**Autonomous pallet truck for indoor transport**

**Who needs it and why**
- Warehouses and factories that carry floor-level pallets between stations all day, along routes that people also walk.
- They run the trucks themselves, and their own mechanics repair them.

**What it must do**
- Fetch, carry and set down pallets without a driver, and find its way without marks or wires in the floor.
- Let a trained person on foot take over and drive it at any moment.
- Let floor staff see and give jobs at the truck.

**Load and pallet**
- 1500 kg, with its centre 600 mm from the pallet's near end; loads up to 1.7 m tall, pallet included.
- Open pallets of 800 x 1200 mm, entered at the 800 mm end: two openings, each 227.5 mm wide and 100 mm high, beside a 145 mm centre block.
- Pallet at least 80 mm clear of the floor within 7 s.

**Driving**
- 1.25 m/s laden on the level; laden starts on short 5% ramps; floor steps of 10 mm.
- Turning radius over the outermost edge: at most 1.75 m.
- Four hours between charges.

**Size and mass**
- At most 950 mm wide, 1900 mm long and 2200 mm high.
- At most 400 kg empty, for goods lifts.

**Surroundings and rules**
- Indoors, concrete floors, 0 to 40 °C.
- ISO 3691-4 for driverless trucks.

**Service**
- Drive and load wheels are exchanged on site with hand tools and a jack, without a press.

**Volume and maker**
- 500 a year.
- The maker is an industrial truck builder with fabrication, machining, painting and assembly shops, and regular suppliers of forgings, castings, extrusions, plastics, rubber, springs, gears, heat treatment, hydraulics and electronics.

The designer's answer:

**What the load asks for**

At the brief's limits the laden truck weighs 1900 kg. With the pallet's centre 600 mm out on the forks and the load rollers about 1.19 m behind the drive wheel, the rollers take 73% of the payload: 5.4 kN each. The other 400 kg or so rests on the drive end and gives the drive wheel its grip.

A laden start on 5% needs 18.6 kN x (0.05 slope + 0.02 rolling) = 1300 N, plus 1900 kg x 0.15 m/s² = 290 N, so about 1600 N at the tread.

The pallet fixes the forks. I make them 170 wide and 550 over both, which leaves 32 mm beside the centre block and 25 mm outside. Lowered they stand 85 high in the 100 mm opening. Raised by 110 they reach 195, so the pallet hangs 95 mm above the floor.

**Getting rollers down from inside an 85 mm fork**

One ram at the drive end lifts the fork frame, and a linkage swings the rollers down by the same amount. Cranks and upper links form a parallelogram, so the forks stay level. Each lever is a quarter of its arm, at the crank and at the roller. The rod therefore moves 27.5 mm and the roller drops 110.

The rod then carries 4 x 5.4 = 22 kN. A rod in tension could be thin, but its lever must hang below the roller arm's pivot. With the forks down that pivot is 32 mm above the floor, and the lever is 32 long. So the rods push, with the lever above the pivot, and buckling sets their size. A 28 mm square bar, 892 between its pins, buckles at π²EI/L² = 133 kN. Its threaded end lowers that to an estimated 93, four times the load and nearly twice the 48 kN over a 10 mm step.

Because ram and forks move equally, the ram carries the whole load: (1500 + about 100 kg of fork frame) x 9.81 = 15.7 kN, or 80 bar on a 50 mm piston. Pin friction brings it to an estimated 95, and the relief valve opens at 120. At 2.4 l/min the lift takes 5.4 s. An electric screw could do this too, but it would take every floor shock standing still, on the same few balls. An oil column doesn't mind.

Each fork is a 5 mm S500MC channel with two 10 x 50 ribs. The flanks deepen towards the roller arm, where the ribs must end. The roller arms are investment castings: fork, lever and bosses come in one piece, and only the holes are machined.

**One wheel that drives and steers**

Two fixed drive wheels steered by speed difference look simpler. But the load rollers also point straight ahead, so a second fixed pair 1.2 m away would scrub sideways in every curve. One steered drive wheel with ±90° lets the truck turn about the point between its rollers. Two sprung casters steady the frame.

A vertical motor, 188 long with its brake and standing on the deck at 410 mm, would reach 598 and meet the tiller's spindle, which ends at 590. I lay the motor across the carrier, above the wheel. Two spur stages, 17:109 and 17:69, give 26:1. The 900 W motor gives 2.86 N·m x 26 x 0.94 = 70 N·m continuously. That is 670 N at the 105 mm wheel radius, against 370 N rolling on the level. The peak of 190 N·m gives 1810 N, enough for the ramp start but only for short ramps. At 3000 rpm the truck does 1.27 m/s. Each end of the wheel runs in a 6205. At the tyre's full 900 kg each carries 4.4 kN, and at peak torque the overhung final gear brings the one beside it to about 5.3, against 7.8 static.

Turning that tyre on the spot takes about 8.8 kN x 0.6 x 17.5 mm = 93 N·m. The 200 W servo gives 0.64 x 200 x 0.85 = 109 N·m, which I rate at 105, through its planetary gearbox and a 20:100 ring gear, at 90° a second. A sealed slewing ring carries the unit, and pegs stop it at 94°.

The mechanics shape the wheel's mounting. It is clamped between two flanges by six M8 screws. With the bearing cap and idle stub drawn out, the wheel drops between the cheeks and no press fit is broken. A load roller's axle lies below the fork's flanks when the forks are up, so it slides out sideways once its roll pin is driven out.

**People in the way, and people in charge**

A safety laser scanner looks forward, 170 mm above the floor, with a field of 1.3 m. The 8 N·m brake gives 208 N·m at the wheel, or 1980 N. From 1.25 m/s that stops 1900 kg in 0.75 m if the tyre grips, which leaves 0.44 s of the field for the response. Below it, a contact edge runs round a hoop on four rubber buffers. Forks first, or steered past 45°, the driverless truck's bumper may move at no more than 0.3 m/s.

The dome scanner for navigation must see over the load. A 1.7 m load lifted by 95 reaches 1.8 m, so the scanner looks out at 1.95 on a mast that also carries the touch screen.

A tiller linked mechanically to the wheel would swing about among people in automatic running. Mine steers by wire and stands upright until someone pulls it down. Its angle switches allow driving by hand only between 30° and 75°.

**Making, wiring and fitting it**

At 500 a year, both frames are mostly laser-cut plate, welded on jigs. Pin seats are reamed or bored after welding, so distortion doesn't matter there. The cover, 712 wide, is vacuum-formed ABS. An injection tool of that size makes no sense for 500, and laminated glass fibre means handwork on each one. Forming asks for leaning flanks and large radii. The tiller's shells are small and full of bosses, so they are moulded. Gears are hobbed.

Motor, servo, power pack, slewing ring, tyre, rollers, casters, sensors and controllers are bought. So is the 24 V, 60 Ah lithium iron phosphate battery, which may be charged from 0 °C up. Its 1440 Wh last 4.8 h at an assumed average of 300 W.

Motor leads pass through the slewing ring's bore and twist with it. Tiller leads run through its hollow spindle. The fork harness hangs in a bow between two clips, and one hose feeds the ram.

The drive unit is built on the bench and bolted up under the deck. Then come the ram, the fork frame with its linkage, power pack, tiller, mast, controllers, battery, bumper and side scanners. The cover slides on last, past tiller and mast.

**Against the brief**

- Payload 1500 kg: to be tested. I estimate 160 MPa in the forks.
- Steps of 10 mm: to be tested. I estimate 330 MPa in the forks. S355 would leave only 7% to its yield point, too little under a load, so their channels and ribs are S500MC, which leaves (500 - 330) / 500 = 34%. It costs more and doesn't make the welds last longer, so these need a fatigue test over steps. The fork head's sides stay S355: an estimated 270 MPa there leaves 24%.
- Pallet fit: met, 85 in 100 mm. Clear of the floor: met, 95 mm against 80. Lift time: met by calculation, 5.4 s against 7.
- Load height 1.7 m: met for the view, 1.95 m over 1.80; stability in curves and on ramps has to be worked out.
- Speed: met with a new tyre, 1.27 m/s against 1.25. Once 3 mm is worn off its diameter the motor must exceed 3000 rpm, which its maker has to allow. Ramp start: 1810 N against 1600; grip to be tested, here and in braking.
- Turning radius: met, 1.50 m with forks up and 1.55 with them down, against 1.75.
- Size: met with the tiller upright, 842 x 1709 x 1971 against 950 x 1900 x 2200. Pulled right down, the tiller makes it about 1.97 m long; the buyer must say whether 1900 holds then too. Mass: met at 335 kg of 400, to be confirmed on the scales.
- Four hours and 0 to 40 °C: to be tested. Laden at full speed the tread alone takes 370 N x 1.25 m/s = 460 W, so the 300 W has to be checked against the buyer's routes.
- Service: met by layout, with the drive end jacked up about 190 mm. A worn tyre still needs a press, so the site keeps a spare wheel ready, and spare rollers with their bearings in.
- Driverless running, takeover by hand and jobs at the screen: to be tested.
- ISO 3691-4: not met until people behind the forks are detected and stopping on descents no longer hangs on the map; the rest is to be tested.

Some weak spots remain. Down a 5% ramp the brake needs about 1.4 m from full speed if I ignore rolling drag, so the computer holds driverless descents, which it knows from its map, to 0.9 m/s. The truck then stops in 0.73 m, and with the field kept at 1.3 m that leaves 0.63 s for the response. The map isn't safety-rated, though, so the safety controller must hold that limit itself, with a safety-rated slope sensor to tell it of the ramp, or the field grow to about 2 m. Nothing safety-rated looks past the fork tips, and low speed alone doesn't keep 1900 kg from pinning someone against a wall. Before release, driverless travel forks first therefore needs safety-rated detection of people across the whole width behind forks and load; which device does that, and still lets the forks enter a pallet, has to be worked out. The model has no such detection yet. The bumper and its edge yield 71 mm, while a straight stop from 0.3 m/s takes an estimated 84, so there the front scanner must act first. The rod that carries each side scanner's roof hides 4° of its view, at a metre enough for a leg, so the missing detection must cover that strip too.

design.py (build123d, millimetres) builds the pieces and their assembly, and ends with product, the parts list, where each made piece names the folder of its shop programs. Its other words: bodies: what moves as one, the first standing still; joins: how the copies of a body hold; joints: a tree, each at 0 in the pose drawn; stops: copies that meet at the end of a range; loops: pins that close a linkage; couples: gears, screws, belts and cables; rolls: how it runs on the floor; cables: drawn only; order: each copy with the way it comes from, and how far; show: about six seconds of the product at work; along: threaded on before the wire is fixed; carries: the load of its use; yearly: how many are made in a year; spec: the ratings, loads, sizes and flows of such a product; drives: what moves each axis; tools: tool points with their payload; tolerances: datums, sizes and fits that matter, by piece. Part 1 of 5:

FILE: design.py
"""Autonomous low-lift pallet truck, 1500 kg, with its forks raised and its tiller upright.

The steering axis is x = 0, y = 0. The red cover faces -y and the forks point to +y.
"""

import math
from functools import cache

from build123d import *


X, Y, Z = Vector(1, 0, 0), Vector(0, 1, 0), Vector(0, 0, 1)
SIDES = (-1, 1)
CUT = Mode.SUBTRACT

# Fits and standard sizes
PLAY, TIGHT, SNUG = 0.05, 0.06, 0.02  # off a running shaft, onto a pressed one, off a bearing's seat (N7)
PRESSED, LEAD_IN = 0.02, 0.5  # off a gear's bore or onto its seat; the chamfer of a seat
PLATE = 12
EDGE_BREAK = 0.3  # on the cut edges that a hand meets, where the piece isn't tumbled
PITCH = {3: 0.5, 4: 0.7, 5: 0.8, 6: 1, 8: 1.25, 10: 1.5, 12: 1.75, 16: 2}
CLEAR = {3: 3.4, 4: 4.5, 5: 5.5, 6: 6.6, 8: 9, 10: 11, 12: 13.5}
CIRCLIP = {10: (9.6, 1, 1.8), 16: (15.2, 1, 2.2), 20: (19, 1.2, 2.6), 25: (23.9, 1.2, 3)}  # DIN 471: groove, thickness, width
GROOVE = 1.3
COUNTERSINK = {4: 8.96, 6: 13.44}  # ISO 10642
BEARING = {6005: (25, 32, 47, 12), 6202: (15, 21.4, 35, 11), 6204: (20, 28.6, 47, 14), 6205: (25, 33.6, 52, 15), 6805: (25, 28.8, 37, 7)}  # all are sealed ones (2RS)
BALL_ROW = 1
NEEDLE_BEARING, THRUST_WASHER = (15.03, 21, 12), (15.1, 28, 1)  # HK 1512 as pressed in; AS 1528
PORT_D, PORT_PITCH, PORT_FACE = 13.16, 1.337, 25  # G1/4 and its spot face, ISO 1179-1
PANEL_HOLE = 22.3  # IEC 60947-5-1
SENSOR_D = 18  # M18 x 1

# Cover
COVER_WALL, COVER_ROUND, COVER_CROWN, KNEE_ROUND = 4, 26, 4000, 160
COVER_HEM, COVER_KNEE, COVER_TOP = (356, 170), (348, 335), (230, 676)  # half width, height
COVER_FRONT = ((-232, 170), (-212, 565), (-110, 676))  # y, z of hem, crease and top
SHOULDER_AT, SHOULDER_WAY = (210, -206, 565), (16, -12.5, 10)
NOTCH_HALF, NOTCH_TOP, STEP_TOP, STEP_HALF, STEP_FOOT = 44, 302, 199, 182, 216
COVER_SCREWS = [(s * 170, y) for s in SIDES for y in (-55, 60)]
HEM_SCREWS_Y, HEM_SCREW_Z = (-135, 20), 190
COVER_HOLE, COVER_SLEEVE, HEM_SLEEVE = 12.5, 5, 8.5  # the screws tighten on steel sleeves, round which the plastic can grow
STOP_Y, STOP_Z, STOP_HOLE = 100, 612, 22.5

# Drive frame
BACK_Y, BULKHEAD_T = 175, 10
BULKHEAD_Y = BACK_Y - BULKHEAD_T
FLOOR_Z = 110
FLOOR_TOP = FLOOR_Z + PLATE
ROOF_TOP = COVER_TOP[1] - COVER_WALL
ROOF_Z = ROOF_TOP - PLATE
DECK_TOP, FRONT_WALL_Y, PANEL_Y = 410, -170, -110
DECK_Z = DECK_TOP - PLATE
BAND_T = 6
APRON_HALF, APRON_FRONT, APRON_R, APRON_TOP = 347, -212, 54, 204
SKIRT_HALF, SKIRT_FRONT, SKIRT_R, SKIRT_Z = 332, -200, 60, 35
ROOF_HALF = 204
WELL_R = 164  # room for the drive unit to turn
CASTER_X, CASTER_Y, CASTER_TRAIL, CASTER_D, CASTER_HOLES, SHIM_T = 256, -25, 25, 75, 64, 2

# Bumper
BUMPER_GAP, BUMPER_Z, BUMPER_H, BUMPER_R, EDGE_DEPTH = 55, 28, 30, 116, 28
BUMPER_FLANK, BUMPER_END = 140, (352, 205)  # it runs past the side scanners, then curves in
# The hoop hangs on four rubber buffers, 9 N/mm in all, and gives 53 every way after the edge's own 18.
# Swinging sideways at 0.3 m/s, the laden truck stops in 55, with less than 400 N on the foot that it meets
BUFFER_D, BUFFER_H, BUFFER_THREAD, BUFFER_REACH = 30, 60, 10, 120  # reach: inward from the hoop
BRACKET_X, BRACKET_Y, BRACKET_W = 150, 95, 30
BRACKET_TOP = FLOOR_Z - BUFFER_H
BRACKET_WAY, BRACKET_WAY_TOP = BRACKET_W / 2 + BUMPER_GAP, BRACKET_TOP + 14  # the skirt's notches
RAIL_BACK, RAIL_DEPTH, EDGE_SCREWS = 5, 10, (80, 250, 490, 640, 795)  # the screws count from the middle, along the hoop

# Scanners and front camera
SCANNER_Y, SCANNER_Z, SCANNER_SILL, SCANNER_TOP, SCANNER_W, SCANNER_OUT = 75, 113, 220, 277, 80, 56
STAY_D, STAY_LAP = 3, 12  # the roof's stay stands in the rear corner, where it hides 4 degrees beside the load
PAD_Z, PAD_SCREWS, SCANNER_SCREW_Z = 138, 48, 212
CAMERA_Z, CAMERA_SCREWS, SCANNER_SCREWS = 270, 56, 36
SCAN_Z, SCANNER_HOOD = 170, 28  # the safety scanner's plane meets the lying test piece of ISO 3691-4
SAFETY_SCREWS = [(s * 28, 45) for s in SIDES]  # from that plane

# Lift linkage, as (y, z) with the forks raised; each lever is a quarter of its arm
LIFT = 110
TRACK = 190  # half the distance between forks, webs and links
CRANK_PIN, LINK_PIN = Vector(75, 152), Vector(75, 500)  # on the drive frame
LINK = Vector(150, LIFT / 2)
ROCKER_AXIS, LUG_PIN = CRANK_PIN + LINK, LINK_PIN + LINK  # on the fork frame
LEVER = Vector(LINK.Y, -LINK.X) / 4
ARM_PIVOT, ARM = Vector(1105, 142), Vector(80, -102)
ROLLER_AXIS = ARM_PIVOT + ARM
ROD_FRONT, ROD_REAR = ROCKER_AXIS + LEVER, ARM_PIVOT + Vector(-ARM.Y, ARM.X) / 4
ROD_LENGTH = (ROD_REAR - ROD_FRONT).length
EYE_W, EYE_GAP, EYE_REACH, ROD_START = 20, 21, 60, 50
LINK_SPAN = EYE_GAP + 2 * PLATE
CRANK_WAY_TOP, LINK_WAY = 250, (412, 588)  # the bulkhead's windows leave a finger's gap at both ends of the swing
REAMER_WAY = 30  # in the apron, in line with the crank pins; it then takes the side scanner's lead
LINK_TIE_D, LINK_TIE_AT = 14, 114  # joins a link's two plates, between web and lug
ROCKER_D, ROCKER_BORE, ROCKER_SEAT, ROCKER_BUSH_L = 45, 27, 28, 30
EYE_THREAD, EYE_PITCH, EYE_THREAD_L, EYE_NECK, EYE_END = 20, 1.5, 32, 20, 74
EYE_CONE = 7  # so far past its pin the adjusting eye's head tapers, to clear the rocker tube with the forks down
ROD_SQUARE = 28  # buckles at 93 kN; it carries 22 laden, and 48 over a 10 mm step
FLOATING_W = 18.5  # the left bushes locate the forks; the shorter right ones take up the weldments' tolerance
ARM_HALF, LUG_HALF = 65, 31
ROLLER_D, ROLLER_HUB_D, ROLLER_W = 80, 58, 92

# Fork frame
FORK_FACE, FORK_L, FORK_W, FORK_H, FORK_T, FORK_BEND = 270, 1150, 170, 55, 5, 10
FORK_TOP = 85 + LIFT
FORK_Z, FORK_TIP = FORK_TOP - FORK_H, FORK_FACE + FORK_L
BELLY_RUN = 400  # so far before the roller arm's pivot the flanks begin to deepen, and take over from the ribs
NOSE_L, NOSE_R, NOSE_H, BEND_RELIEF = 110, 60, 45, 6
RAMP_L, RAMP_ANGLE, TIP_SENSOR_Z, SENSOR_SETBACK = 90, 7, FORK_TOP - 33, 1
NOSE_SENSOR_Z = TIP_SENSOR_Z - FORK_TOP + FORK_T  # from the fork's underside
PIVOT_BUSH, FORK_PIVOT = (20, 23, 15), (ARM_PIVOT.X - FORK_FACE, ARM_PIVOT.Y - FORK_TOP)
CONDUIT_D, CONDUIT_Y, CONDUIT_Z, CONDUIT_L, TIP_WAY_X = 12, 340, 172, 960, TRACK - 60
CONDUIT_X = TRACK - FORK_W / 2 + FORK_T + CONDUIT_D / 2
FINGER_GAP = 25  # ISO 13854
HEAD_Y, HEAD_FRONT, HEAD_TOP = FORK_FACE - PLATE, BACK_Y + FINGER_GAP, 640
SIDE_X, RIB_OFFSET, RIB_T = 221, 38, 10
DOUBLER_TOP, DOUBLER_SETBACK = 400, 4  # with it the head's side carries 125 MPa beside the rocker shaft laden, and 270 over a 10 mm step
LOAD_SWITCH, LOAD_WAY = (265, FORK_TOP + 20), (236, 300)  # x, z, level with a pallet's deck; y, z of its lead
LIFT_SWITCHES = [(134, 198), (134, 91)]  # y, z in the wheel well; they see the right crank with the forks up and down
LIFT_SWITCH_X, SWITCH_BRACKET_X = TRACK - LINK_SPAN / 2 - 3, 146  # the gap is set by their thread

# Ram
RAM_Y, RAM_FOOT, RAM_HEAD, RAM_LUG_X, RAM_LUG_R = 220, 266, 616, 21, 18
RAM_RIB_DEPTH, RAM_RIB_Z = 30, (190, 250, 390, 470)  # two ribs take the lugs' 780 N m up to the deck, with 75 MPa at the welds
RAM_PIN_WAY, RAM_WASHER = 22, (20.1, 28, 2)
ROD_D, BARREL_D, BARREL_BORE, PISTON_L, RAM_BUSH = 40, 65, 50, 23, (20, 23, 30)
GLAND_THREAD, GLAND_REACH, GLAND_HEAD = 55, 28, 8
SEAL_SEAT, SEAL_Z, GUIDE_SEAT, GUIDE_Z, GUIDE_W = 42, 3, 45, 14, 5.6
BARREL_Z, BASE_SPIGOT, PORT_X, PORT_Z = 313, 3, -30, 298
BARREL_L = BASE_SPIGOT + LIFT + PISTON_L + GLAND_REACH
PISTON_Z = BARREL_Z + BASE_SPIGOT + LIFT

# Drive unit
WHEEL_D, WHEEL_W = 210, 70
TYRE_BORE, TYRE_BAND, WHEEL_DISH = 160, 170, 136
HUB_D = TYRE_BORE + 0.08  # the tyre is pressed on; its band is sold a further 0.1 to 0.3 under size
# The wheel is bolted between the flanges of wheel shaft and idle stub; its six M8 hold 500 N m by friction.
# With the bearing cap and the stub drawn out through the idle cheek, it drops out between the cheeks.
FLANGE_D, FLANGE_X, FLANGE_T, WHEEL_PCD, WHEEL_SCREWS = 84, 31, 10, 68, 6
HUB_X, HUB_BORE, STUB_PILOT, STUB_D, SHOULDER_D = 5, 40, 4, 40, 32
AXLE_Z = WHEEL_D / 2
PINION_TEETH, FIRST_TEETH, FIRST_MODULE, FINAL_TEETH, FINAL_MODULE, BACKLASH = 17, 109, 1.25, 69, 2, 0.1
COUNTER_Z = AXLE_Z + FINAL_MODULE * (PINION_TEETH + FINAL_TEETH) / 2
MOTOR_Z = COUNTER_Z + FIRST_MODULE * (PINION_TEETH + FIRST_TEETH) / 2
CHEEK_X, CHEEK_T = 42, 20
CASE_X, CASE_DEPTH, CASE_ROOM = CHEEK_X + CHEEK_T, 61, 47
FINAL_X, FINAL_W, FIRST_X, FIRST_W = 66, 22, 92, 14
CASE_SCREWS = [(s * 85, z) for s in SIDES for z in (110, 186)] + [(s * 60, z) for s in SIDES for z in (45, 251)]
CASE_DOWELS = [(-85, 135), (85, 161)]
MOTOR_D, MOTOR_HOLES, MOTOR_STACK, MOTOR_END = 110, 64, 84, 36
MOTOR_L = MOTOR_STACK + 2 * MOTOR_END
BRAKE_LEAD_X, BRAKE_LEAD_Y = CHEEK_X - MOTOR_L - 16, 98
CARRIER_Z, CARRIER_T, CARRIER_HALF = 328, 30, 70
CHEEK_SCREWS, CHEEK_DOWELS = ([(s * y, CARRIER_Z + 15) for s in SIDES] for y in (44, 61))
DOWEL_SLIP = 8.02  # the dowels are pressed into one piece and slide in the other
CAP_SPIGOT, CAP_D, CAP_T, CAP_PCD, BRAKE_PCD = 86, 114, 10, 100, 76
RETAINER, RETAINER_PCD, PULLER_PCD = (46, 78, 3), 64, 60
AXLE_BORE, CABLE_BORE, COUNTER_RELIEF, MOTOR_PILOT = 44, 44, 28, 40
CABLE_SLOT, MOTOR_PLUG_Z = (-13, 13, 0, 56, 8), 22  # the motor's leads slope through the head to their plugs
RING_PILOT, RING_DOWEL, SPIGOT_L = 52, (0, -60), 3

# Steering
RING_TEETH, STEER_TEETH, STEER_MODULE = 100, 20, 2
STEER_X = STEER_MODULE * (RING_TEETH + STEER_TEETH) / 2
RING_Z, RING_W, RING_T = CARRIER_Z + CARRIER_T, 16, 20
STEER_SHAFT_L = DECK_TOP - RING_Z + 1
SLEW_Z, SLEW_D, SLEW_BORE, SLEW_PCD, SLEW_HOLES = RING_Z + RING_T, 150, 60, 130, 58
PEG_R, PEG_ANGLE, PEG_HOLE, STEER_HOLES, STEER_PILOT, PINION_W = 86, 12, 11.97, 66, 50, 18
PINION_JOURNAL, PINION_CLIP, PINION_TAIL = 24.99, 8.5, 12  # the pinion's lower end runs in a bearing, in a cup under the deck
CUP_D, CUP_BORE, CUP_FLANGE, CUP_T, CUP_SPIGOT, CUP_FLOOR = 60, 46, 90, 8, 5, 3
CUP_SEAT = PLATE - STEER_SHAFT_L - PINION_CLIP + 0.5  # from the deck's underside; the journal floats by 0.5 each way
CUP_STEP, CUP_FLATS = CUP_SEAT + BEARING[6805][3], (16, 22.5)  # the flats clear the ring gear above the step, and the cheeks below it
CUP_SCREWS = [(38 * math.cos(turn), 38 * math.sin(turn)) for turn in map(math.radians, (-70, 0, 70))]
ENCODER_PILOT, ENCODER_PCD, ENCODER_SHAFT, ENCODER_FLAT = 36, 48, 10, 4.5  # the clamping flange of a 58 mm encoder
ENCODER_HUB_L, ENCODER_GRUB_Z = 39, 31
DECK_PEGS = [(s * PEG_R * math.cos(math.radians(PEG_ANGLE)), PEG_R * math.sin(math.radians(PEG_ANGLE))) for s in SIDES]
DECK_JIG_HOLES = [(s * 160, y) for s in SIDES for y in (-120, 120)]  # hold the deck on the mill

# Tiller
TILLER_Y, TILLER_Z, TILLER_SWING = -50, 742, 85
TILLER_REACH = 70  # from the swivel: at full lock the grips stay a finger's gap from the mast
SWIVEL_Y = TILLER_Y + TILLER_REACH
TUBE_W, TUBE_D, TUBE_WALL, TUBE_R, TUBE_Z, TUBE_L = 80, 50, 3, 6, 780, 227
STOP_PIN, ANCHOR_PIN = Vector(-18, -16), Vector(10, 170)  # the gas spring's eyes, from the pivot
SOCKET_Z, SOCKET_T, SOCKET_HALF, LUG_T = 686, 6, 47, 8
SPINDLE_D, SENSOR_SEAT, SPINDLE_TAIL, SPINDLE_FLANGE = 24.99, 24 - SNUG, 32, 54  # sliding fits
CAM_R, CAM_ON, CAM_CLEAR = 42, (30, 75), 55  # driving angles; from the third on, the belly button leads the bumper at any swivel
SWITCH_R, SWITCH_SCREWS, SWITCH_TURNS = 55.5, 12, (CAM_ON[0] - CAM_CLEAR, 0)  # the left switch sees the driving angles, the right one the third
SHIELD_R, SHIELD_T, SHIELD_START, SHIELD_ARC = 36, 2, 135, 82
HOUSING_Z, HOUSING_L, HOUSING_FLANGE, HOUSING_PCD, SENSOR_PCD = 622, 56, 110, 82, 57
STOP_BLOCK_W, PEG_D = 16, 12
SWIVEL_STOPS = [(s * 44, (STOP_BLOCK_W + PEG_D) / 2) for s in SIDES]  # pegs that a block under the socket meets
COLLAR_Z, COLLAR_H, COLLAR_WALL = 679, 105.5, 2.5
COLLAR_HALF, COLLAR_FRONT, COLLAR_BACK, FLARE, FLARE_H = 57, -TILLER_REACH - 50, 58, 9, 32
COLLAR_POSTS = [(s * 22, 18) for s in SIDES]
HATCH_Z, HATCH, HATCH_R, HATCH_SCREWS = 870, (34, 80), 6, (46, 100)
GRIP_Z = 980  # underside of the tiller head; the head's heights count from here
SHELL_WALL, SHELL_DRAFT, POD_DEPTH, NECK_DEPTH, LOBE_DEPTH = 3, 4, 38, 29, 22
SHELL_BLEND = SHELL_WALL / 2  # where two walls meet; one wall more in the hollow
NECK_HALF, NECK_TOP, THROTTLE_H, KEY_H, BOARD_H = 44, 204, 178, 62, 97
GRIP_D, GRIP_X, GRIP_END = 28, 181, 84
GRIP_PATH = ((66, 185), (GRIP_X, 144), (GRIP_X, 42), (72, 20))
SHELL_SCREWS = {(s * x, h): depth for s in SIDES for x, h, depth in ((30, 167, NECK_DEPTH), (65, 100, LOBE_DEPTH), (65, 48, LOBE_DEPTH))}
GRIP_BEND, BAR_D, BAR_H = 27, 14, GRIP_PATH[-1][1]
TOP_RUN = Vector(GRIP_PATH[0]) - Vector(GRIP_PATH[1])
GRIP_SCREWS = [(s * p.X, p.Y) for s in SIDES for p in (Vector(GRIP_X, 95), Vector(GRIP_PATH[1]) + TOP_RUN / 2)]
THROTTLE_FLATS, BUTTERFLY_X, BUTTERFLY_L, BUTTERFLY_HUB = 5, NECK_HALF + 1.5, 36, 14
CLIP_X = BUTTERFLY_X + BUTTERFLY_L + 0.2
LIFT_BUTTONS, HORN_BUTTON = [(s * 24, 138) for s in SIDES], (0, 138)
KEY_EYE, KEY_RING_R, KEY_RING_WIRE, KEY_HANG = 26, 11, 1.4, 1.75
THROTTLE_SCREWS = [(s * 24, 9) for s in SIDES]
BELLY_TRAVEL, BELLY_H, BELLY_BOSS, BELLY_PIN, BUTTON_WALL = 4, 52, 28, 34, 2.5
TILLER_BOARD, TILLER_BOARD_HOLES = (74, 58), (64, 48)

# Mast, screen and sensor head
MAST_Y, MAST_D, MAST_WALL, MAST_TOP = 136, 60, 3, 1770
MAST_Z = ROOF_TOP + PLATE
MAST_SCREWS, MAST_WAY, SCREEN_WAY = (130, 46), 46, 25
AERIALS_X, AERIAL_Y = (-135, 135, 165), 124
CASE_LEFT, CASE_RIGHT, CASE_H, CASE_D, CASE_T, CASE_Z, CASE_R = -41, 299, 190, 89, 2, 1326, 14
SCREEN_X, SCREEN_UP, SCREEN_W, SCREEN_H, VESA, CASE_STOP_X = 154, 5, 237, 163, 75, 178
SENSOR_HEAD_W, SENSOR_HEAD_H, SENSOR_HEAD_R, SENSOR_HEAD_WALL, LID_T, TIE_SCREWS = 120, 128, 8, 5, 6, 96
SENSOR_HEAD_Z = MAST_TOP + LID_T
LID_SPIGOT = 2  # locates the head on its flange, and the lid on the head
LID_BEVEL = 3
ARC_LAMP_H, SIDE_LAMP_H, CAMERA_WAY_H, DOME_Y, LIDAR_SCREWS = 44, 28, 100, -10, 38
ARC_LAMP_SCREWS, SIDE_LAMP_EARS, CAMERA_EARS = [(41, 0), (0, 34), (-41, 0)], 48, 84
CAMERA_TILT, CAMERA_KNEE, CAMERA_SEAT, CAMERA_BRACKET_T = 40, -39, 28, 3  # it sees the floor from the forks' middle to 7 m past their tips

# Electrics, as (x, z) and (width, height, depth)
PANEL_T = 5
PANEL_SCREWS = [(s * TRACK, z) for s in SIDES for z in (432, 592)]
PANEL_UNITS = {
    "Traction controller": ((-100, 525), (150, 110, 46)),
    "Steering drive": ((22, 525), (70, 110, 36)),
    "Main contactor": ((92, 545), (50, 70, 44)),
    "Pump contactor": ((150, 545), (50, 70, 44)),
    "Fuse block": ((122, 458), (100, 44, 30)),
}
BULKHEAD_UNITS = {
    "Computer": ((-98, 585), (124, 130, 52)),
    "Safety controller": ((72, 592), (70, 110, 60)),
    "Converter": ((-98, 470), (110, 60, 34)),
    "Radio": ((-275, 345), (70, 90, 28)),
}
INTERFACE_AT, INTERFACE_BOARD, INTERFACE_HOLES = (82, 474), (130, 90), (120, 80)
SOCKET_AT, SOCKET_SIZE = (292, 335), (50, 64, 20)
BATTERY_X, BATTERY_Y, BATTERY = 275, -20, (106, 300, 246)
ROD_SPAN = BATTERY[1] + 14
BATTERY_RODS = [(BATTERY_X, BATTERY_Y + s * ROD_SPAN / 2) for s in SIDES]
PACK_X, PACK_Y, PACK_SCREWS = -276, 65, 60
WEB_WAY, FORK_WAY, BUMPER_WAY = (108, 604), (104, 128, 370), (305, 145)  # holes for cables
HOSE_WAY_X, HOSE_WAY_Y = -120, 100
PANEL_WAY = (-165, 50, 428, 454)
MOTOR_LEADS, MOTOR_LEAD_Z = {-120: 7, -108: 7, -96: 7, -84: 5}, 441  # x and diameter: three phases, then the encoder
LEAD_CLAMP_SCREWS = [(-124, 461), (-80, 461)]
LOOP_CLIPS_Z, CLIP_AXIS, CLIP_FOOT = (410, 450), 8.5, 15  # the fork harness is clipped to bulkhead and fork head
WELL_CLIP_Z = 290  # keeps the lift switches' leads off the drive unit
INTERFACE_PLUGS = {name: (22 * (k % 5 - 2), 34 if k < 5 else -34) for k, name in enumerate(
    ("arc lamp", "side lamps", "sounder", "pump", "valve", "supply", "computer", "tiller", "forks", "lift switch"))} | {"stop chain": (56, 18)}
TILLER_PLUGS = {"trunk": (-16, -21), "horn": (2, -21), "key": (16, -21), "lift": (-19, 21), "throttle": (0, 21), "lower": (19, 21)}


# Features that many pieces share


def grid(w, h, at=(0, 0)):
    """The corners of a rectangular hole pattern."""
    return [(at[0] + i * w / 2, at[1] + j * h / 2) for i in SIDES for j in SIDES]


def bolt_circle(d, count, start=0):
    turns = [math.radians(start + 360 * k / count) for k in range(count)]
    return [(d / 2 * math.cos(t), d / 2 * math.sin(t)) for t in turns]


def both_sides(*half):
    """A symmetric outline from its right half."""
    return [*half, *((-p[0], *p[1:]) for p in reversed(half))]


def outline(*corners, plane=Plane.XY):
    """A sketch through corners (x, y) or (x, y, radius)."""
    with BuildSketch(plane) as sketch:
        Polygon(*[c[:2] for c in corners], align=None)
        for x, y, radius in (c for c in corners if len(c) == 3):
            fillet(sketch.vertices().sort_by_distance((x, y, 0))[0], radius)
    return sketch.sketch


def half_section(*corners):
    """The sketch that a round piece is revolved from, through corners (diameter, z) or (diameter, z, chamfer)."""
    with BuildSketch(Plane.XZ) as sketch:
        Polygon(*[(c[0] / 2, c[1]) for c in corners], align=None)
        for d, z, size in (c for c in corners if len(c) == 3):
            chamfer(sketch.vertices().sort_by_distance((d / 2, z, 0))[0], size)
    return sketch.sketch


def hull(*circles):
    """A sketch of tangents round circles (x, y, radius), given anticlockwise."""
    ways = [math.atan2(b[1] - a[1], b[0] - a[0]) - math.acos((a[2] - b[2]) / math.dist(a[:2], b[:2])) for a, b in zip(circles, circles[1:] + circles[:1])]
    rim = lambda c, way: (c[0] + c[2] * math.cos(way), c[1] + c[2] * math.sin(way))
    with BuildSketch() as sketch:
        with BuildLine():
            for k, circle in enumerate(circles):
                before, after = ways[k - 1], ways[k]
                Line(rim(circles[k - 1], before), rim(circle, before))
                ThreePointArc(rim(circle, before), rim(circle, before + (after - before) % math.tau / 2), rim(circle, after))
        make_face()
    return sketch.sketch


def gear_outline(module, teeth, z=0, backlash=BACKLASH):
    """Spur teeth of 20 degrees, the first on +X."""
    pitch = module * teeth / 2
    base, root, tip = pitch * math.cos(math.radians(20)), pitch - 1.25 * module, pitch + module
    involute = lambda r: math.tan(math.acos(min(base / r, 1))) - math.acos(min(base / r, 1))
    half = lambda r: (math.pi * module / 2 - backlash) / (2 * pitch) + involute(pitch) - involute(r)
    spot = lambda r, k, side: (r * math.cos(math.tau * k / teeth + side * half(r)), r * math.sin(math.tau * k / teeth + side * half(r)), z)
    foot, edges = max(base, root), []
    for k in range(teeth):
        for side in SIDES:
            edges.append(Edge.make_three_point_arc(*(spot(r, k, side) for r in (foot, (foot + tip) / 2, tip))))
            if foot > root:
                edges.append(Edge.make_line(spot(root, k, side), spot(foot, k, side)))
        edges += [Edge.make_line(spot(tip, k, -1), spot(tip, k, 1)), Edge.make_line(spot(root, k, 1), spot(root, k + 1, -1))]
    return Face(Wire(edges))


def holes(d, places, mode=CUT):
    with Locations(*[tuple(p)[:2] for p in places]):
        Circle(d / 2, mode=mode)


def window(x0, x1, y0, y1, radius, mode=CUT):
    with Locations(((x0 + x1) / 2, (y0 + y1) / 2)):
        RectangleRounded(abs(x1 - x0), abs(y1 - y0), radius, mode=mode)


def block(x0, x1, y0, y1, z0, z1, mode=Mode.ADD):
    with Locations(((x0 + x1) / 2, (y0 + y1) / 2, (z0 + z1) / 2)):
        Box(abs(x1 - x0), abs(y1 - y0), abs(z1 - z0), mode=mode)


def boss(d, start, way, length, mode=Mode.ADD):
    with Locations(Plane(start, z_dir=way)):
        Cylinder(d / 2, length, align=(Align.CENTER, Align.CENTER, Align.MIN), mode=mode)


def bore(d, start, way, depth):
    boss(d, start, way, depth, CUT)


def seat_bore(d, start, way, depth):
    """A bearing's seat or a pilot's bore, with its lead-in."""
    bore(d, start, way, depth)
    with Locations(Plane(start, z_dir=way)):
        Cone(d / 2 + LEAD_IN, d / 2 - LEAD_IN, 2 * LEAD_IN, align=(Align.CENTER, Align.CENTER, Align.MIN), mode=CUT)


def drilled(d, start, way, depth):
    """A blind hole that ends in the drill's point."""
    bore(d, start, way, depth)
    with Locations(Plane(Vector(start) + way * depth, z_dir=way)):
        Cone(d / 2, 0, 0.3 * d, align=(Align.CENTER, Align.CENTER, Align.MIN), mode=CUT)


def tapped(d, start, way, depth):
    """A blind thread; its core hole runs three pitches deeper."""
    bore(d, start, way, depth)
    bore(round(d - PITCH[d], 1), start, way, depth + 3 * PITCH[d])


def drafted(d, place, z0, z1, draft=1, mode=Mode.ADD):
    """A moulded boss or cored hole of diameter d at z0, which grows toward z1."""
    with Locations(Plane((*place, z0), z_dir=Z * (z1 - z0))):
        Cone(d / 2, d / 2 + abs(z1 - z0) * math.tan(math.radians(draft)), abs(z1 - z0), align=(Align.CENTER, Align.CENTER, Align.MIN), mode=mode)


def channel(half, back, lip, t, radius, plane=Plane.XY):
    """The section of a bent U: half its width, the outside of its back, the end of its legs, the inside radius."""
    inside = back + math.copysign(t, lip - back)
    return outline(*both_sides((half, back, radius + t), (half, lip), (half - t, lip), (half - t, inside, radius)), plane=plane)


def ring(inside, outside, length):
    with BuildPart() as part:
        with BuildSketch():
            Circle(outside / 2)
            Circle(inside / 2, mode=CUT)
        extrude(amount=length)
    return part.part


def deburred(blank, t):
    """A cut piece of thickness t, with its outline and windows chamfered on both faces."""
    through = lambda edge: abs(edge.length - t) < 0.001
    with BuildPart() as part:
        add(blank)
        cuts = [face for face in part.faces() if any(map(through, face.edges()))]
        chamfer([edge for face in cuts for edge in face.edges() if not through(edge) and not edge.is_closed], EDGE_BREAK)
    return part.part


def bearing_seat(number):
    """Diameter and depth of the bore that a ball bearing is pressed into."""
    return BEARING[number][2] - SNUG, BEARING[number][3]


def unit_holes(at, size):
    """Two diagonal fixing holes of a cased electric unit."""
    return grid(size[0] - 12, size[1] - 12, at)[::3]


# Cover


@cache
def hood(inset):
    """The cover's faceted body, closed and overlong; inset by the wall it is the forming tool."""
    flare = (COVER_HEM[0] - COVER_KNEE[0]) / (COVER_KNEE[1] - COVER_HEM[1])
    with BuildPart() as body:
        with BuildSketch(Plane.XZ.offset(-260)):
            add(outline(*both_sides((COVER_HEM[0] + 90 * flare, COVER_HEM[1] - 90), (*COVER_KNEE, KNEE_ROUND), COVER_TOP)))
            offset(amount=-COVER_ROUND, kind=Kind.INTERSECTION)
        extrude(amount=600)
        for low, high in zip(COVER_FRONT, COVER_FRONT[1:]):
            with BuildSketch(Plane((0, *low), X, Vector(0, *high) - Vector(0, *low))):
                with Locations((0, COVER_CROWN)):
                    Circle(COVER_CROWN - COVER_ROUND)
            extrude(amount=900, both=True, mode=Mode.INTERSECT)
        for s in SIDES:
            shoulder = Plane((s * SHOULDER_AT[0], *SHOULDER_AT[1:]), z_dir=(s * SHOULDER_WAY[0], *SHOULDER_WAY[1:]))
            split(bisect_by=shoulder.offset(-COVER_ROUND), keep=Keep.BOTTOM)
        offset(amount=COVER_ROUND - inset, kind=Kind.ARC)
    return body.part


def cover_side(side, y, z):
    """The plane of the cover's outer flank at a place."""
    low, high = (COVER_HEM, COVER_KNEE) if z < COVER_KNEE[1] else (COVER_KNEE, COVER_TOP)
    lean = (low[0] - high[0]) / (high[1] - low[1])
    return Plane((side * (low[0] - lean * (z - low[1])), y, z), Y, (side, 0, lean))


@cache
def make_cover():
    with BuildPart() as cover:
        add(hood(0))
        add(hood(COVER_WALL), mode=CUT)
        split(bisect_by=Plane.XY.offset(COVER_HEM[1]))
        split(bisect_by=Plane.XZ.offset(-BACK_Y))
        extrude(cover_notch(), amount=300, dir=-Y, mode=CUT)
        extrude(cover_slot(), amount=20, both=True, mode=CUT)
        for s in SIDES:
            with Locations(cover_side(s, STOP_Y, STOP_Z)):
                Cylinder(STOP_HOLE / 2, 20, mode=CUT)
            with Locations(*[cover_side(s, y, HEM_SCREW_Z) for y in HEM_SCREWS_Y]):
                Cylinder(COVER_HOLE / 2, 20, mode=CUT)
        for place in COVER_SCREWS:
            bore(COVER_HOLE, (*place, COVER_TOP[1]), -Z, 10)
    return cover.part


def cover_notch():
    """The step in the hem, and the notch for camera and safety scanner."""
    half = ((STEP_FOOT, COVER_HEM[1] - 14), (STEP_FOOT, COVER_HEM[1] - 3), (STEP_HALF, STEP_TOP, 10), (NOTCH_HALF, STEP_TOP, 4), (NOTCH_HALF, NOTCH_TOP, 6))
    return outline(*both_sides(*half), plane=Plane.XZ)


def cover_slot():
    """Lets the cover slide off past tiller and mast"""
    room = HOUSING_FLANGE / 2 + 2
    half = ((room, SWIVEL_Y - room, room - 2), (room, 95, 6), (ROOF_HALF + 2, 95, 7), (ROOF_HALF + 2, BACK_Y + 12))
    return outline(*both_sides(*half), plane=Plane.XY.offset(ROOF_TOP))


@cache
def make_cover_pad():
    """Rubber distance ring between apron and cover"""
    return ring(10.5, 24, 5)


# Drive frame: one weldment


@cache
def floor_plate_blank():
    half, front = APRON_HALF - BAND_T, APRON_FRONT + BAND_T
    with BuildPart() as plate:
        with BuildSketch():
            add(outline(*both_sides((half, front, APRON_R - BAND_T), (half, BULKHEAD_Y), (219, BULKHEAD_Y), (219, 42, 8))))
            Circle(WELL_R, mode=CUT)
            for s in SIDES:
                holes(8, grid(CASTER_HOLES, CASTER_HOLES, (s * CASTER_X, CASTER_Y)))
            holes(CLEAR[8], [(PACK_X + s * PACK_SCREWS / 2, PACK_Y) for s in SIDES])
            holes(6, BATTERY_RODS)
            holes(8, [place for place, _ in buffer_places()])
            holes(14, [BUMPER_WAY])  # bumper lead
        extrude(amount=PLATE)
    return plate.part


@cache
def make_floor_plate():
    return deburred(floor_plate_blank(), PLATE)


@cache
def apron_blank():
    with BuildPart() as apron:
        extrude(channel(APRON_HALF, APRON_FRONT, BULKHEAD_Y, BAND_T, APRON_R - BAND_T), APRON_TOP - FLOOR_Z, dir=Z)
        with BuildSketch(Plane.YZ):
            holes(REAMER_WAY, [(CRANK_PIN.X, CRANK_PIN.Y - FLOOR_Z)], Mode.ADD)
            holes(6, [(y, HEM_SCREW_Z - FLOOR_Z) for y in HEM_SCREWS_Y], Mode.ADD)
        extrude(amount=APRON_HALF, both=True, mode=CUT)
        with BuildSketch(Plane.XZ):  # round the safety scanner's hood
            window(-NOTCH_HALF, NOTCH_HALF, SCAN_Z - SCANNER_HOOD - 4 - FLOOR_Z, NOTCH_TOP - FLOOR_Z, 8, Mode.ADD)
        extrude(amount=-APRON_FRONT, mode=CUT)
    return apron.part


@cache
def make_apron():
    return deburred(apron_blank(), BAND_T)


@cache
def skirt_blank():
    top = BRACKET_WAY_TOP - SKIRT_Z
    with BuildPart() as skirt:
        extrude(channel(SKIRT_HALF, SKIRT_FRONT, BULKHEAD_Y, BAND_T, SKIRT_R - BAND_T), FLOOR_Z - SKIRT_Z, dir=Z)
        with BuildSketch(Plane.XZ):  # the bumper's brackets move in these notches
            for s in SIDES:
                window(s * BRACKET_X - BRACKET_WAY, s * BRACKET_X + BRACKET_WAY, -top, top, 8, Mode.ADD)
        extrude(amount=-SKIRT_FRONT, mode=CUT)
        with BuildSketch(Plane.YZ):
            window(BRACKET_Y - BRACKET_WAY, BUMPER_END[1], -top, top, 8, Mode.ADD)
        extrude(amount=SKIRT_HALF, both=True, mode=CUT)
    return skirt.part


@cache
def make_skirt():
    return deburred(skirt_blank(), BAND_T)


@cache
def bulkhead_blank():
    with BuildPart() as plate:
        with BuildSketch():
            add(outline(*both_sides((APRON_HALF, FLOOR_Z), (APRON_HALF, APRON_TOP), (341, 334, 150), (227, ROOF_Z, 10))))
            for s in SIDES:  # ways for the cranks and the upper links
                window(s * (TRACK - 29), s * (TRACK + 29), FLOOR_Z - 20, CRANK_WAY_TOP, 8)
                window(s * (TRACK - 27), s * (TRACK + 27), *LINK_WAY, 8)
            holes(44, [(HOSE_WAY_X, PORT_Z)])
            holes(24, [(FORK_WAY[0], FORK_WAY[2]), SOCKET_AT])  # fork harness, charging socket
            for at, size in BULKHEAD_UNITS.values():
                holes(4, unit_holes(at, size))
            holes(4, [(2 * SOCKET_AT[0] - x, z) for x, z in unit_holes(SOCKET_AT, SOCKET_SIZE)])
            holes(4, [(FORK_WAY[0] + CLIP_FOOT, z) for z in (LOOP_CLIPS_Z[0], WELL_CLIP_Z)])
            holes(3, grid(*INTERFACE_HOLES, INTERFACE_AT))
        extrude(amount=BULKHEAD_T)
    return plate.part


@cache
def make_bulkhead():
    return deburred(bulkhead_blank(), BULKHEAD_T)


@cache
def web_blank():
    with BuildPart() as web:
        with BuildSketch():
            add(outline((FRONT_WALL_Y, FLOOR_TOP), (BULKHEAD_Y, FLOOR_TOP), (BULKHEAD_Y, ROOF_Z), (-88, ROOF_Z), (PANEL_Y, 636, 10), (PANEL_Y, DECK_TOP, 6), (FRONT_WALL_Y, DECK_TOP)))
            window(-72, 32, 440, 625, 25)
            window(-125, 10, 175, 350, 30)
            holes(44, [(HOSE_WAY_Y, PORT_Z), WEB_WAY])
            holes(25, [CRANK_PIN, LINK_PIN])
        extrude(amount=PLATE)
        for _, z in PANEL_SCREWS[:2]:
            tapped(6, (PANEL_Y, z, PLATE / 2), X, 13)
    return web.part


@cache
def make_web():
    return deburred(web_blank(), PLATE)


@cache
def make_front_wall():
    half = TRACK + PLATE / 2
    with BuildPart() as wall:
        with BuildSketch():
            add(outline(*both_sides((half, FLOOR_TOP), (half, DECK_TOP))))
            holes(CLEAR[4], [(s * CAMERA_SCREWS / 2, CAMERA_Z) for s in SIDES])
            holes(CLEAR[5], [(x, SCAN_Z + z) for x, z in SAFETY_SCREWS])
        extrude(amount=BAND_T)
    return wall.part


@cache
def make_deck():
    half = TRACK - PLATE / 2
    with BuildPart() as deck:
        with BuildSketch():
            add(outline(*both_sides((half, FRONT_WALL_Y), (half, BULKHEAD_Y))))
            holes(108, [(0, 0)])
            holes(24, [FORK_WAY])
            holes(CLEAR[8], bolt_circle(SLEW_PCD, 6, 30))
            holes(PEG_HOLE, DECK_PEGS)
            holes(CLEAR[6], DECK_JIG_HOLES)
            holes(STEER_PILOT, [(STEER_X, 0)])
            holes(6, [(STEER_X + x, y) for x, y in grid(STEER_HOLES, STEER_HOLES) + CUP_SCREWS])
            holes(ENCODER_PILOT, [(-STEER_X, 0)])
            holes(CLEAR[4], [(x - STEER_X, y) for x, y in bolt_circle(ENCODER_PCD, 3, 60)])
        extrude(amount=PLATE)
        seat_bore(SLEW_D + 0.1, (0, 0, 0), Z, 2)  # register for the slewing ring
    return deck.part


@cache
def top_plate_blank():
    with BuildPart() as plate:
        with BuildSketch():
            window(-ROOF_HALF, ROOF_HALF, -88, BACK_Y, 6, Mode.ADD)
            with Locations((0, SWIVEL_Y)):
                holes(66.5, [(0, 0)])
                holes(6, bolt_circle(HOUSING_PCD, 4, 45))
                holes(PEG_HOLE, SWIVEL_STOPS)
            holes(6, COVER_SCREWS)
            holes(MAST_WAY, [(0, MAST_Y)])
            holes(10, grid(*MAST_SCREWS, (0, MAST_Y)))
            holes(16, [(x, AERIAL_Y) for x in AERIALS_X])
        extrude(amount=PLATE)
    return plate.part


@cache
def make_top_plate():
    return deburred(top_plate_blank(), PLATE)


@cache
def make_ram_foot_lug():
    reach = BACK_Y - RAM_Y
    with BuildPart() as lug:
        with BuildSketch():
            add(outline((reach, -62), (22, -16, 16), (22, RAM_LUG_R, 16), (-28, RAM_LUG_R, 4), (-28, 64, 40), (reach + 5, 124), (reach, 124)))
            holes(20, [(0, 0)])
        extrude(amount=PLATE)
    return lug.part


@cache
def make_bulkhead_rib():
    foot, low, high, top = RAM_RIB_Z
    with BuildPart() as rib:
        extrude(outline((0, foot), (5, foot), (RAM_RIB_DEPTH, low, 40), (RAM_RIB_DEPTH, high, 40), (5, top), (0, top)), PLATE, dir=Z)
    return rib.part


@cache
def make_lift_switch_bracket():
    (y, upper), (_, lower) = LIFT_SWITCHES
    with BuildPart() as bracket:
        with BuildSketch():
            window(y - 16, BULKHEAD_Y, lower - 16, upper + 16, 4, Mode.ADD)
            holes(SENSOR_D, LIFT_SWITCHES)
        extrude(amount=BAND_T)
    return bracket.part


@cache
def make_scanner_pad():
    with BuildPart() as pad:
        with BuildSketch():
            RectangleRounded(74, 48, 4)
            with Locations((0, CRANK_PIN.Y - PAD_Z + 10)):  # round the grommet
                SlotCenterToCenter(20, REAMER_WAY + 6, rotation=90, mode=CUT)
            holes(8, [(s * PAD_SCREWS / 2, 0) for s in SIDES])
        extrude(amount=PLATE)
    return pad.part


@cache
def make_battery_tray():
    with BuildPart() as tray:
        extrude(channel(BATTERY[0] / 2 + 2.5, 0, 16, 2, 2, Plane.XZ), BATTERY[1] / 2 - 20, both=True)
        extrude(channel(BATTERY[1] / 2 + 2.5, 0, 16, 2, 2, Plane.YZ), 30, both=True)
    return tray.part


@cache
def make_battery_clamp():
    with BuildPart() as clamp:
        with BuildSketch():
            RectangleRounded(30, ROD_SPAN + 20, 8)
            holes(CLEAR[6], [(0, s * ROD_SPAN / 2) for s in SIDES])
        extrude(amount=5)
    return clamp.part


@cache
def make_caster_shim():
    with BuildPart() as shim:
        with BuildSketch():
            RectangleRounded(88, 88, 8)
            holes(CLEAR[8], grid(CASTER_HOLES, CASTER_HOLES))
        extrude(amount=SHIM_T)
    return shim.part


@cache
def make_controller_plate():
    with BuildPart() as plate:
        with BuildSketch():
            window(-TRACK - 10, TRACK + 10, 420, 604, 8, Mode.ADD)
            holes(CLEAR[6], PANEL_SCREWS)
            window(*PANEL_WAY, 10)
            holes(4, LEAD_CLAMP_SCREWS)
            for at, size in PANEL_UNITS.values():
                holes(4, unit_holes(at, size))
        extrude(amount=PANEL_T)
    return plate.part


@cache
def make_insulating_pad():
    size = PANEL_UNITS["Traction controller"][1]
    with BuildPart() as pad:
        with BuildSketch():
            RectangleRounded(*size[:2], 4)
            holes(CLEAR[4], unit_holes((0, 0), size))
        extrude(amount=0.5)
    return pad.part


# Bumper and side scanners


def bumper_line(out):
    """The bumper's course, so far outside the hoop's inner face."""
    x, y = SKIRT_HALF + BUMPER_GAP, SKIRT_FRONT - BUMPER_GAP
    with BuildLine() as line:
        FilletPolyline(*both_sides(BUMPER_END, (x, BUMPER_FLANK), (x, y))[::-1], radius=BUMPER_R)
    return line.wire().offset_2d(out, side=Side.RIGHT, closed=False)


def edge_profile(*half):
    """A symmetric section (height, depth), run along the hoop's outside."""
    line = bumper_line(BAND_T)
    with BuildPart() as profile:
        sweep(outline(*both_sides(*half), plane=Plane(line @ 0, Z, Z.cross(outward(line, 0)))), path=line)
    return profile.part


def outward(line, share):
    normal = Z.cross(line % share)
    return normal * math.copysign(1, normal.dot(line @ share))


@cache
def edge_fixings():
    """Each screw of the safety edge: its place on the hoop's outside, and the way out."""
    line = bumper_line(BAND_T)
    shares = [0.5 + s * run / line.length for s in SIDES for run in EDGE_SCREWS]
    return [(line @ share, outward(line, share)) for share in shares]


@cache
def bumper_hoop_blank():
    line = bumper_line(BAND_T / 2)
    with BuildPart() as hoop:
        with BuildSketch(Plane(line @ 0, Z, line % 0)):
            Rectangle(BUMPER_H, BAND_T)
        sweep(path=line)
        for place, way in edge_fixings():
            bore(CLEAR[4], place, -way, BAND_T)
    return hoop.part


@cache
def make_bumper_hoop():
    return deburred(bumper_hoop_blank(), BAND_T)


@cache
def make_edge_rail():
    """Its lips hold the rubber's dovetail foot"""
    half = BUMPER_H / 2
    with BuildPart() as rail:
        add(edge_profile((half, 0), (half, RAIL_DEPTH), (half - 5, RAIL_DEPTH), (half - 2.5, RAIL_BACK)))
        for place, way in edge_fixings():
            bore(4, place, way, RAIL_BACK)
    return rail.part


@cache
def make_safety_edge():
    half = BUMPER_H / 2
    return edge_profile((half - 2.5, RAIL_BACK), (half - 5, RAIL_DEPTH), (half, RAIL_DEPTH), (half, EDGE_DEPTH, 14))


def buffer_places():
    """Each rubber buffer's foot, and the way from it to the hoop."""
    inside = BUFFER_REACH - BUMPER_GAP
    front = [(Vector(s * BRACKET_X, SKIRT_FRONT + inside, BRACKET_TOP), -Y) for s in SIDES]
    return front + [(Vector(s * (SKIRT_HALF - inside), BRACKET_Y, BRACKET_TOP), X * s) for s in SIDES]


@cache
def make_bumper_bracket():
    """Reaches from a buffer to the hoop"""
    half = BRACKET_W / 2
    with BuildPart() as bracket:
        with BuildSketch():
            add(outline((-half, -half, 10), (BUFFER_REACH, -half), (BUFFER_REACH, half), (-half, half, 10)))
            holes(CLEAR[8], [(0, 0)])
        extrude(amount=BAND_T)
    return bracket.part


@cache
def make_scanner_bracket():
    low, top = SCANNER_Z - PAD_Z, SCANNER_TOP - PAD_Z
    with BuildPart() as bracket:
        section = outline((0, low), (3, low), (3, top - 3, 3), (SCANNER_OUT, top - 3), (SCANNER_OUT, top), (0, top, 6), plane=Plane.ZY)
        extrude(section, SCANNER_W / 2 - 2, both=True)
        with BuildSketch():
            holes(REAMER_WAY, [(0, CRANK_PIN.Y - PAD_Z)], Mode.ADD)
            holes(CLEAR[8], [(s * PAD_SCREWS / 2, 0) for s in SIDES], Mode.ADD)
            holes(CLEAR[4], [(s * SCANNER_SCREWS / 2, SCANNER_SCREW_Z - PAD_Z) for s in SIDES], Mode.ADD)
        extrude(amount=3, mode=CUT)
    return bracket.part


@cache
def make_scanner_housing():
    low, sill = SCANNER_Z - PAD_Z, SCANNER_SILL - PAD_Z
    with BuildPart() as housing:
        extrude(channel(SCANNER_W / 2, SCANNER_OUT, 0, 2, 2, Plane.XZ.offset(-low)), sill - low, dir=Y)
        for s in SIDES:  # ways for the driver
            bore(15, (s * PAD_SCREWS / 2, 0, SCANNER_OUT), -Z, 2)
    return housing.part


@cache
def make_scanner_stay():
    with BuildPart() as stay:
        boss(STAY_D, (0, 0, 0), Z, SCANNER_TOP - 3 - SCANNER_SILL + STAY_LAP)
    return stay.part


# Fork frame: one weldment


def ramp_section(start, tip):
    """The side view of a fork's top, whose end is bent down to lead it under a pallet's deck."""
    slope, knee = Vector(1, 0).rotate(Axis.Z, -RAMP_ANGLE), tip - RAMP_L
    top = Vector(knee, 0) + slope * (RAMP_L / slope.X)
    under = top + Vector(slope.Y, -slope.X) * FORK_T
    inner_knee = knee - FORK_T * math.tan(math.radians(RAMP_ANGLE / 2))
    return outline((start, 0), (start, -FORK_T), (inner_knee, -FORK_T, FORK_BEND), (under.X, under.Y), (top.X, top.Y), (knee, 0, FORK_BEND + FORK_T), plane=Plane.YZ)


@cache
def fork_blank():
    pivot_y, pivot_z = FORK_PIVOT
    half, end, belly = FORK_W / 2, FORK_L - NOSE_L, pivot_z - 20
    flat, neck = half - FORK_T - FORK_BEND - 3, end + BEND_RELIEF
    with BuildPart() as fork:
        extrude(channel(half, 0, belly, FORK_T, FORK_BEND, Plane.XZ), end, dir=Y)
        flank = outline((0, 0), (0, -FORK_H), (pivot_y - BELLY_RUN, -FORK_H, 40), (pivot_y - 25, belly, 40), (pivot_y + 25, belly, 40), (end, -FORK_T - NOSE_H), (end, 0), plane=Plane.YZ)
        extrude(flank, half, both=True, mode=Mode.INTERSECT)
        block(-flat, flat, end, neck, -FORK_T, 0)
        extrude(ramp_section(neck, FORK_L), half, both=True)
        fillet([e for e in fork.edges() if e.center().Y > FORK_L - 1 and e.length < 2 * FORK_T], NOSE_R)
        with BuildSketch():
            window(-52, 52, pivot_y + 80, pivot_y + 175, 12, Mode.ADD)  # the lowered roller shows through
        extrude(amount=-FORK_T, mode=CUT)
        bore(PIVOT_BUSH[1], (-half, pivot_y, pivot_z), X, FORK_W)
    return fork.part


@cache
def make_fork():
    with BuildPart() as fork:
        add(deburred(fork_blank(), FORK_T))
        for s in SIDES:  # lead-ins for the pivot's bushes
            seat_bore(PIVOT_BUSH[1], (s * FORK_W / 2, *FORK_PIVOT), -X * s, FORK_T)
    return fork.part

@cache
def make_fork_nose():
    """Its legs are butt-welded to the fork's flanks, and its upper edge follows the ramp."""
    drop = math.tan(math.radians(RAMP_ANGLE)) * (RAMP_L + 1)
    with BuildPart() as wedge:
        extrude(outline(*both_sides((FORK_W / 2, -NOSE_L), (FORK_W / 2, 0, NOSE_R))), NOSE_H, dir=-Z)
        split(bisect_by=Plane((0, 0, -drop), X, Z.rotate(Axis.X, -RAMP_ANGLE)), keep=Keep.BOTTOM)
    skin = Shell([f for f in wedge.faces() if abs(f.normal_at().Z) < 0.01 and f.center().Y > 1 - NOSE_L])
    with BuildPart() as nose:
        add(Solid.thicken(skin, -FORK_T))
        bore(SENSOR_D, (0, 0, NOSE_SENSOR_Z), -Y, FORK_T)
    return nose.part


@cache
def fork_rib_blank():
    with BuildPart() as rib:
        extrude(outline((0, 0), (0, FORK_T - FORK_H), (700, FORK_T - FORK_H, 30), (780, -20, 8), (780, 0)), RIB_T, dir=Z)
    return rib.part


@cache
def make_fork_rib():
    return deburred(fork_rib_blank(), RIB_T)


@cache
def make_pivot_boss():
    return ring(PIVOT_BUSH[1], 36, FORK_W / 2 - FORK_T - ARM_HALF - 1)


@cache
def make_fork_conduit():
    """Carries the tip sensor's lead past the roller arm."""
    return ring(CONDUIT_D - 4, CONDUIT_D, CONDUIT_L)


@cache
def head_plate_blank():
    half = TRACK + FORK_W / 2 + 10
    with BuildPart() as plate:
        with BuildSketch():
            add(outline(*both_sides((half, FORK_Z, 4), (half, 300, 60), (SIDE_X + 18, 430, 60), (SIDE_X + 18, HEAD_TOP))))
            for s in SIDES:  # ways for the push rods and the tip sensors' leads
                window(s * (TRACK - 20), s * (TRACK + 20), FORK_Z - 20, FORK_TOP - FORK_T, 12)
                holes(14, [(s * TIP_WAY_X, CONDUIT_Z)])
            holes(4, [(FORK_WAY[0] + CLIP_FOOT, LOOP_CLIPS_Z[1])])
            holes(SENSOR_D, [LOAD_SWITCH])
        extrude(amount=PLATE)
    return plate.part


@cache
def make_head_plate():
    return deburred(head_plate_blank(), PLATE)


@cache
def head_side_blank():
    with BuildPart() as side:
        with BuildSketch():
            add(outline((HEAD_Y, FORK_Z), (HEAD_Y, HEAD_TOP), (HEAD_FRONT, HEAD_TOP), (HEAD_FRONT, 180, 30), (HEAD_Y - 25, FORK_Z, 10)))
            holes(25, [ROCKER_AXIS])
            holes(28, [LUG_PIN])  # way for the link's pin
            holes(RAM_PIN_WAY, [(RAM_Y, RAM_HEAD)])
            holes(14, [LOAD_WAY])
        extrude(amount=PLATE)
    return side.part


@cache
def make_head_side():
    return deburred(head_side_blank(), PLATE)


@cache
def make_head_doubler():
    """Welded all round on a head side; its edge lies back for the fillet."""
    front, foot = HEAD_FRONT + DOUBLER_SETBACK, FORK_Z + DOUBLER_SETBACK
    with BuildPart() as doubler:
        with BuildSketch():
            add(outline((HEAD_Y, foot), (HEAD_Y, DOUBLER_TOP), (HEAD_Y - 18, DOUBLER_TOP, 10), (front, LOAD_WAY[1], 100), (front, 182, 26), (HEAD_Y - 23, foot, 6)))
            holes(25, [ROCKER_AXIS])
            holes(20, [LOAD_WAY])  # round the grommet
        extrude(amount=PLATE)
    return doubler.part


@cache
def head_cap_blank():
    with BuildPart() as cap:
        with BuildSketch():
            RectangleRounded(2 * (SIDE_X + 18), FORK_FACE - HEAD_FRONT, 4)
        extrude(amount=PLATE)
    return cap.part


@cache
def make_head_cap():
    return deburred(head_cap_blank(), PLATE)


@cache
def make_link_lug():
    reach = HEAD_Y - LUG_PIN.X
    with BuildPart() as lug:
        with BuildSketch():
            add(outline((reach, -40), (reach, 40), (-26, 22, 20), (-26, -22, 20)))
            holes(25, [(0, 0)])
        extrude(amount=PLATE)
    return lug.part


@cache
def make_ram_head_lug():
    reach, top = HEAD_Y - RAM_Y, HEAD_TOP - RAM_HEAD
    with BuildPart() as lug:
        with BuildSketch():
            add(outline((reach, -RAM_LUG_R), (reach, top), (HEAD_FRONT - RAM_Y, top), (HEAD_FRONT - RAM_Y, -RAM_LUG_R, 16)))
            holes(20, [(0, 0)])
        extrude(amount=PLATE)
    return lug.part


# Lift linkage


@cache
def make_rocker_tube():
    """The bushes' seats are bored once the cranks are welded on."""
    end = SIDE_X - 1
    with BuildPart() as tube:
        revolve(half_section((ROCKER_BORE, -end), (ROCKER_D, -end, 1), (ROCKER_D, end, 1), (ROCKER_BORE, end)), Axis.Z)
        for s in SIDES:
            seat_bore(ROCKER_SEAT, (0, 0, s * end), -Z * s, ROCKER_BUSH_L)
    return tube.part


@cache
def make_crank():
    with BuildPart() as crank:
        with BuildSketch():
            add(hull((0, 0, 31), (-LINK.X, -LINK.Y, 22), (LEVER.X, LEVER.Y, 17.5)))
            holes(ROCKER_D + 0.2, [(0, 0)])
            holes(20, [-LINK])
            holes(16, [LEVER])
        extrude(amount=PLATE)
    return crank.part


@cache
def make_upper_link():
    with BuildPart() as link:
        with BuildSketch():
            add(hull((0, 0, 22), (LINK.length, 0, 22)))
            holes(20, [(0, 0), (LINK.length, 0)])
            holes(LINK_TIE_D + 0.2, [(LINK_TIE_AT, 0)])
        extrude(amount=PLATE)
    return link.part


@cache
def make_link_tie():
    with BuildPart() as tie:
        Cylinder(LINK_TIE_D / 2, LINK_SPAN - 6)  # its ends lie back for the plug welds
    return tie.part


def greased_bush(length):
    """Its bore closes to 20 as it is pressed in; a groove takes the grease round the pin."""
    half, inside = length / 2, 20 + PLAY
    with BuildPart() as bush:
        revolve(half_section((inside, -half, 0.5), (34, -half, 0.5), (34, -PLATE / 2), (25 + TIGHT, -PLATE / 2), (25 + TIGHT, half, 0.5), (inside, half, 0.5),
                             (inside, 1), (21.4, 1), (21.4, -1), (inside, -1)), Axis.Z)
    return bush.part


@cache
def make_link_bush():
    return greased_bush(EYE_W)


@cache
def make_floating_bush():
    return greased_bush(FLOATING_W)


def clipped_pin(d, grip):
    """A ground pin with a DIN 471 groove each side of what it passes."""
    seat, end, shank, groove = grip / 2 + 0.3, grip / 2 + 4, d - PLAY, CIRCLIP[d][0]
    half = [(shank, seat), (groove, seat), (groove, seat + GROOVE), (shank, seat + GROOVE), (shank, end, 0.8), (0, end)]
    with BuildPart() as pin:
        revolve(half_section(*[(c[0], -c[1], *c[2:]) for c in reversed(half)], *half), Axis.Z)
    return pin.part
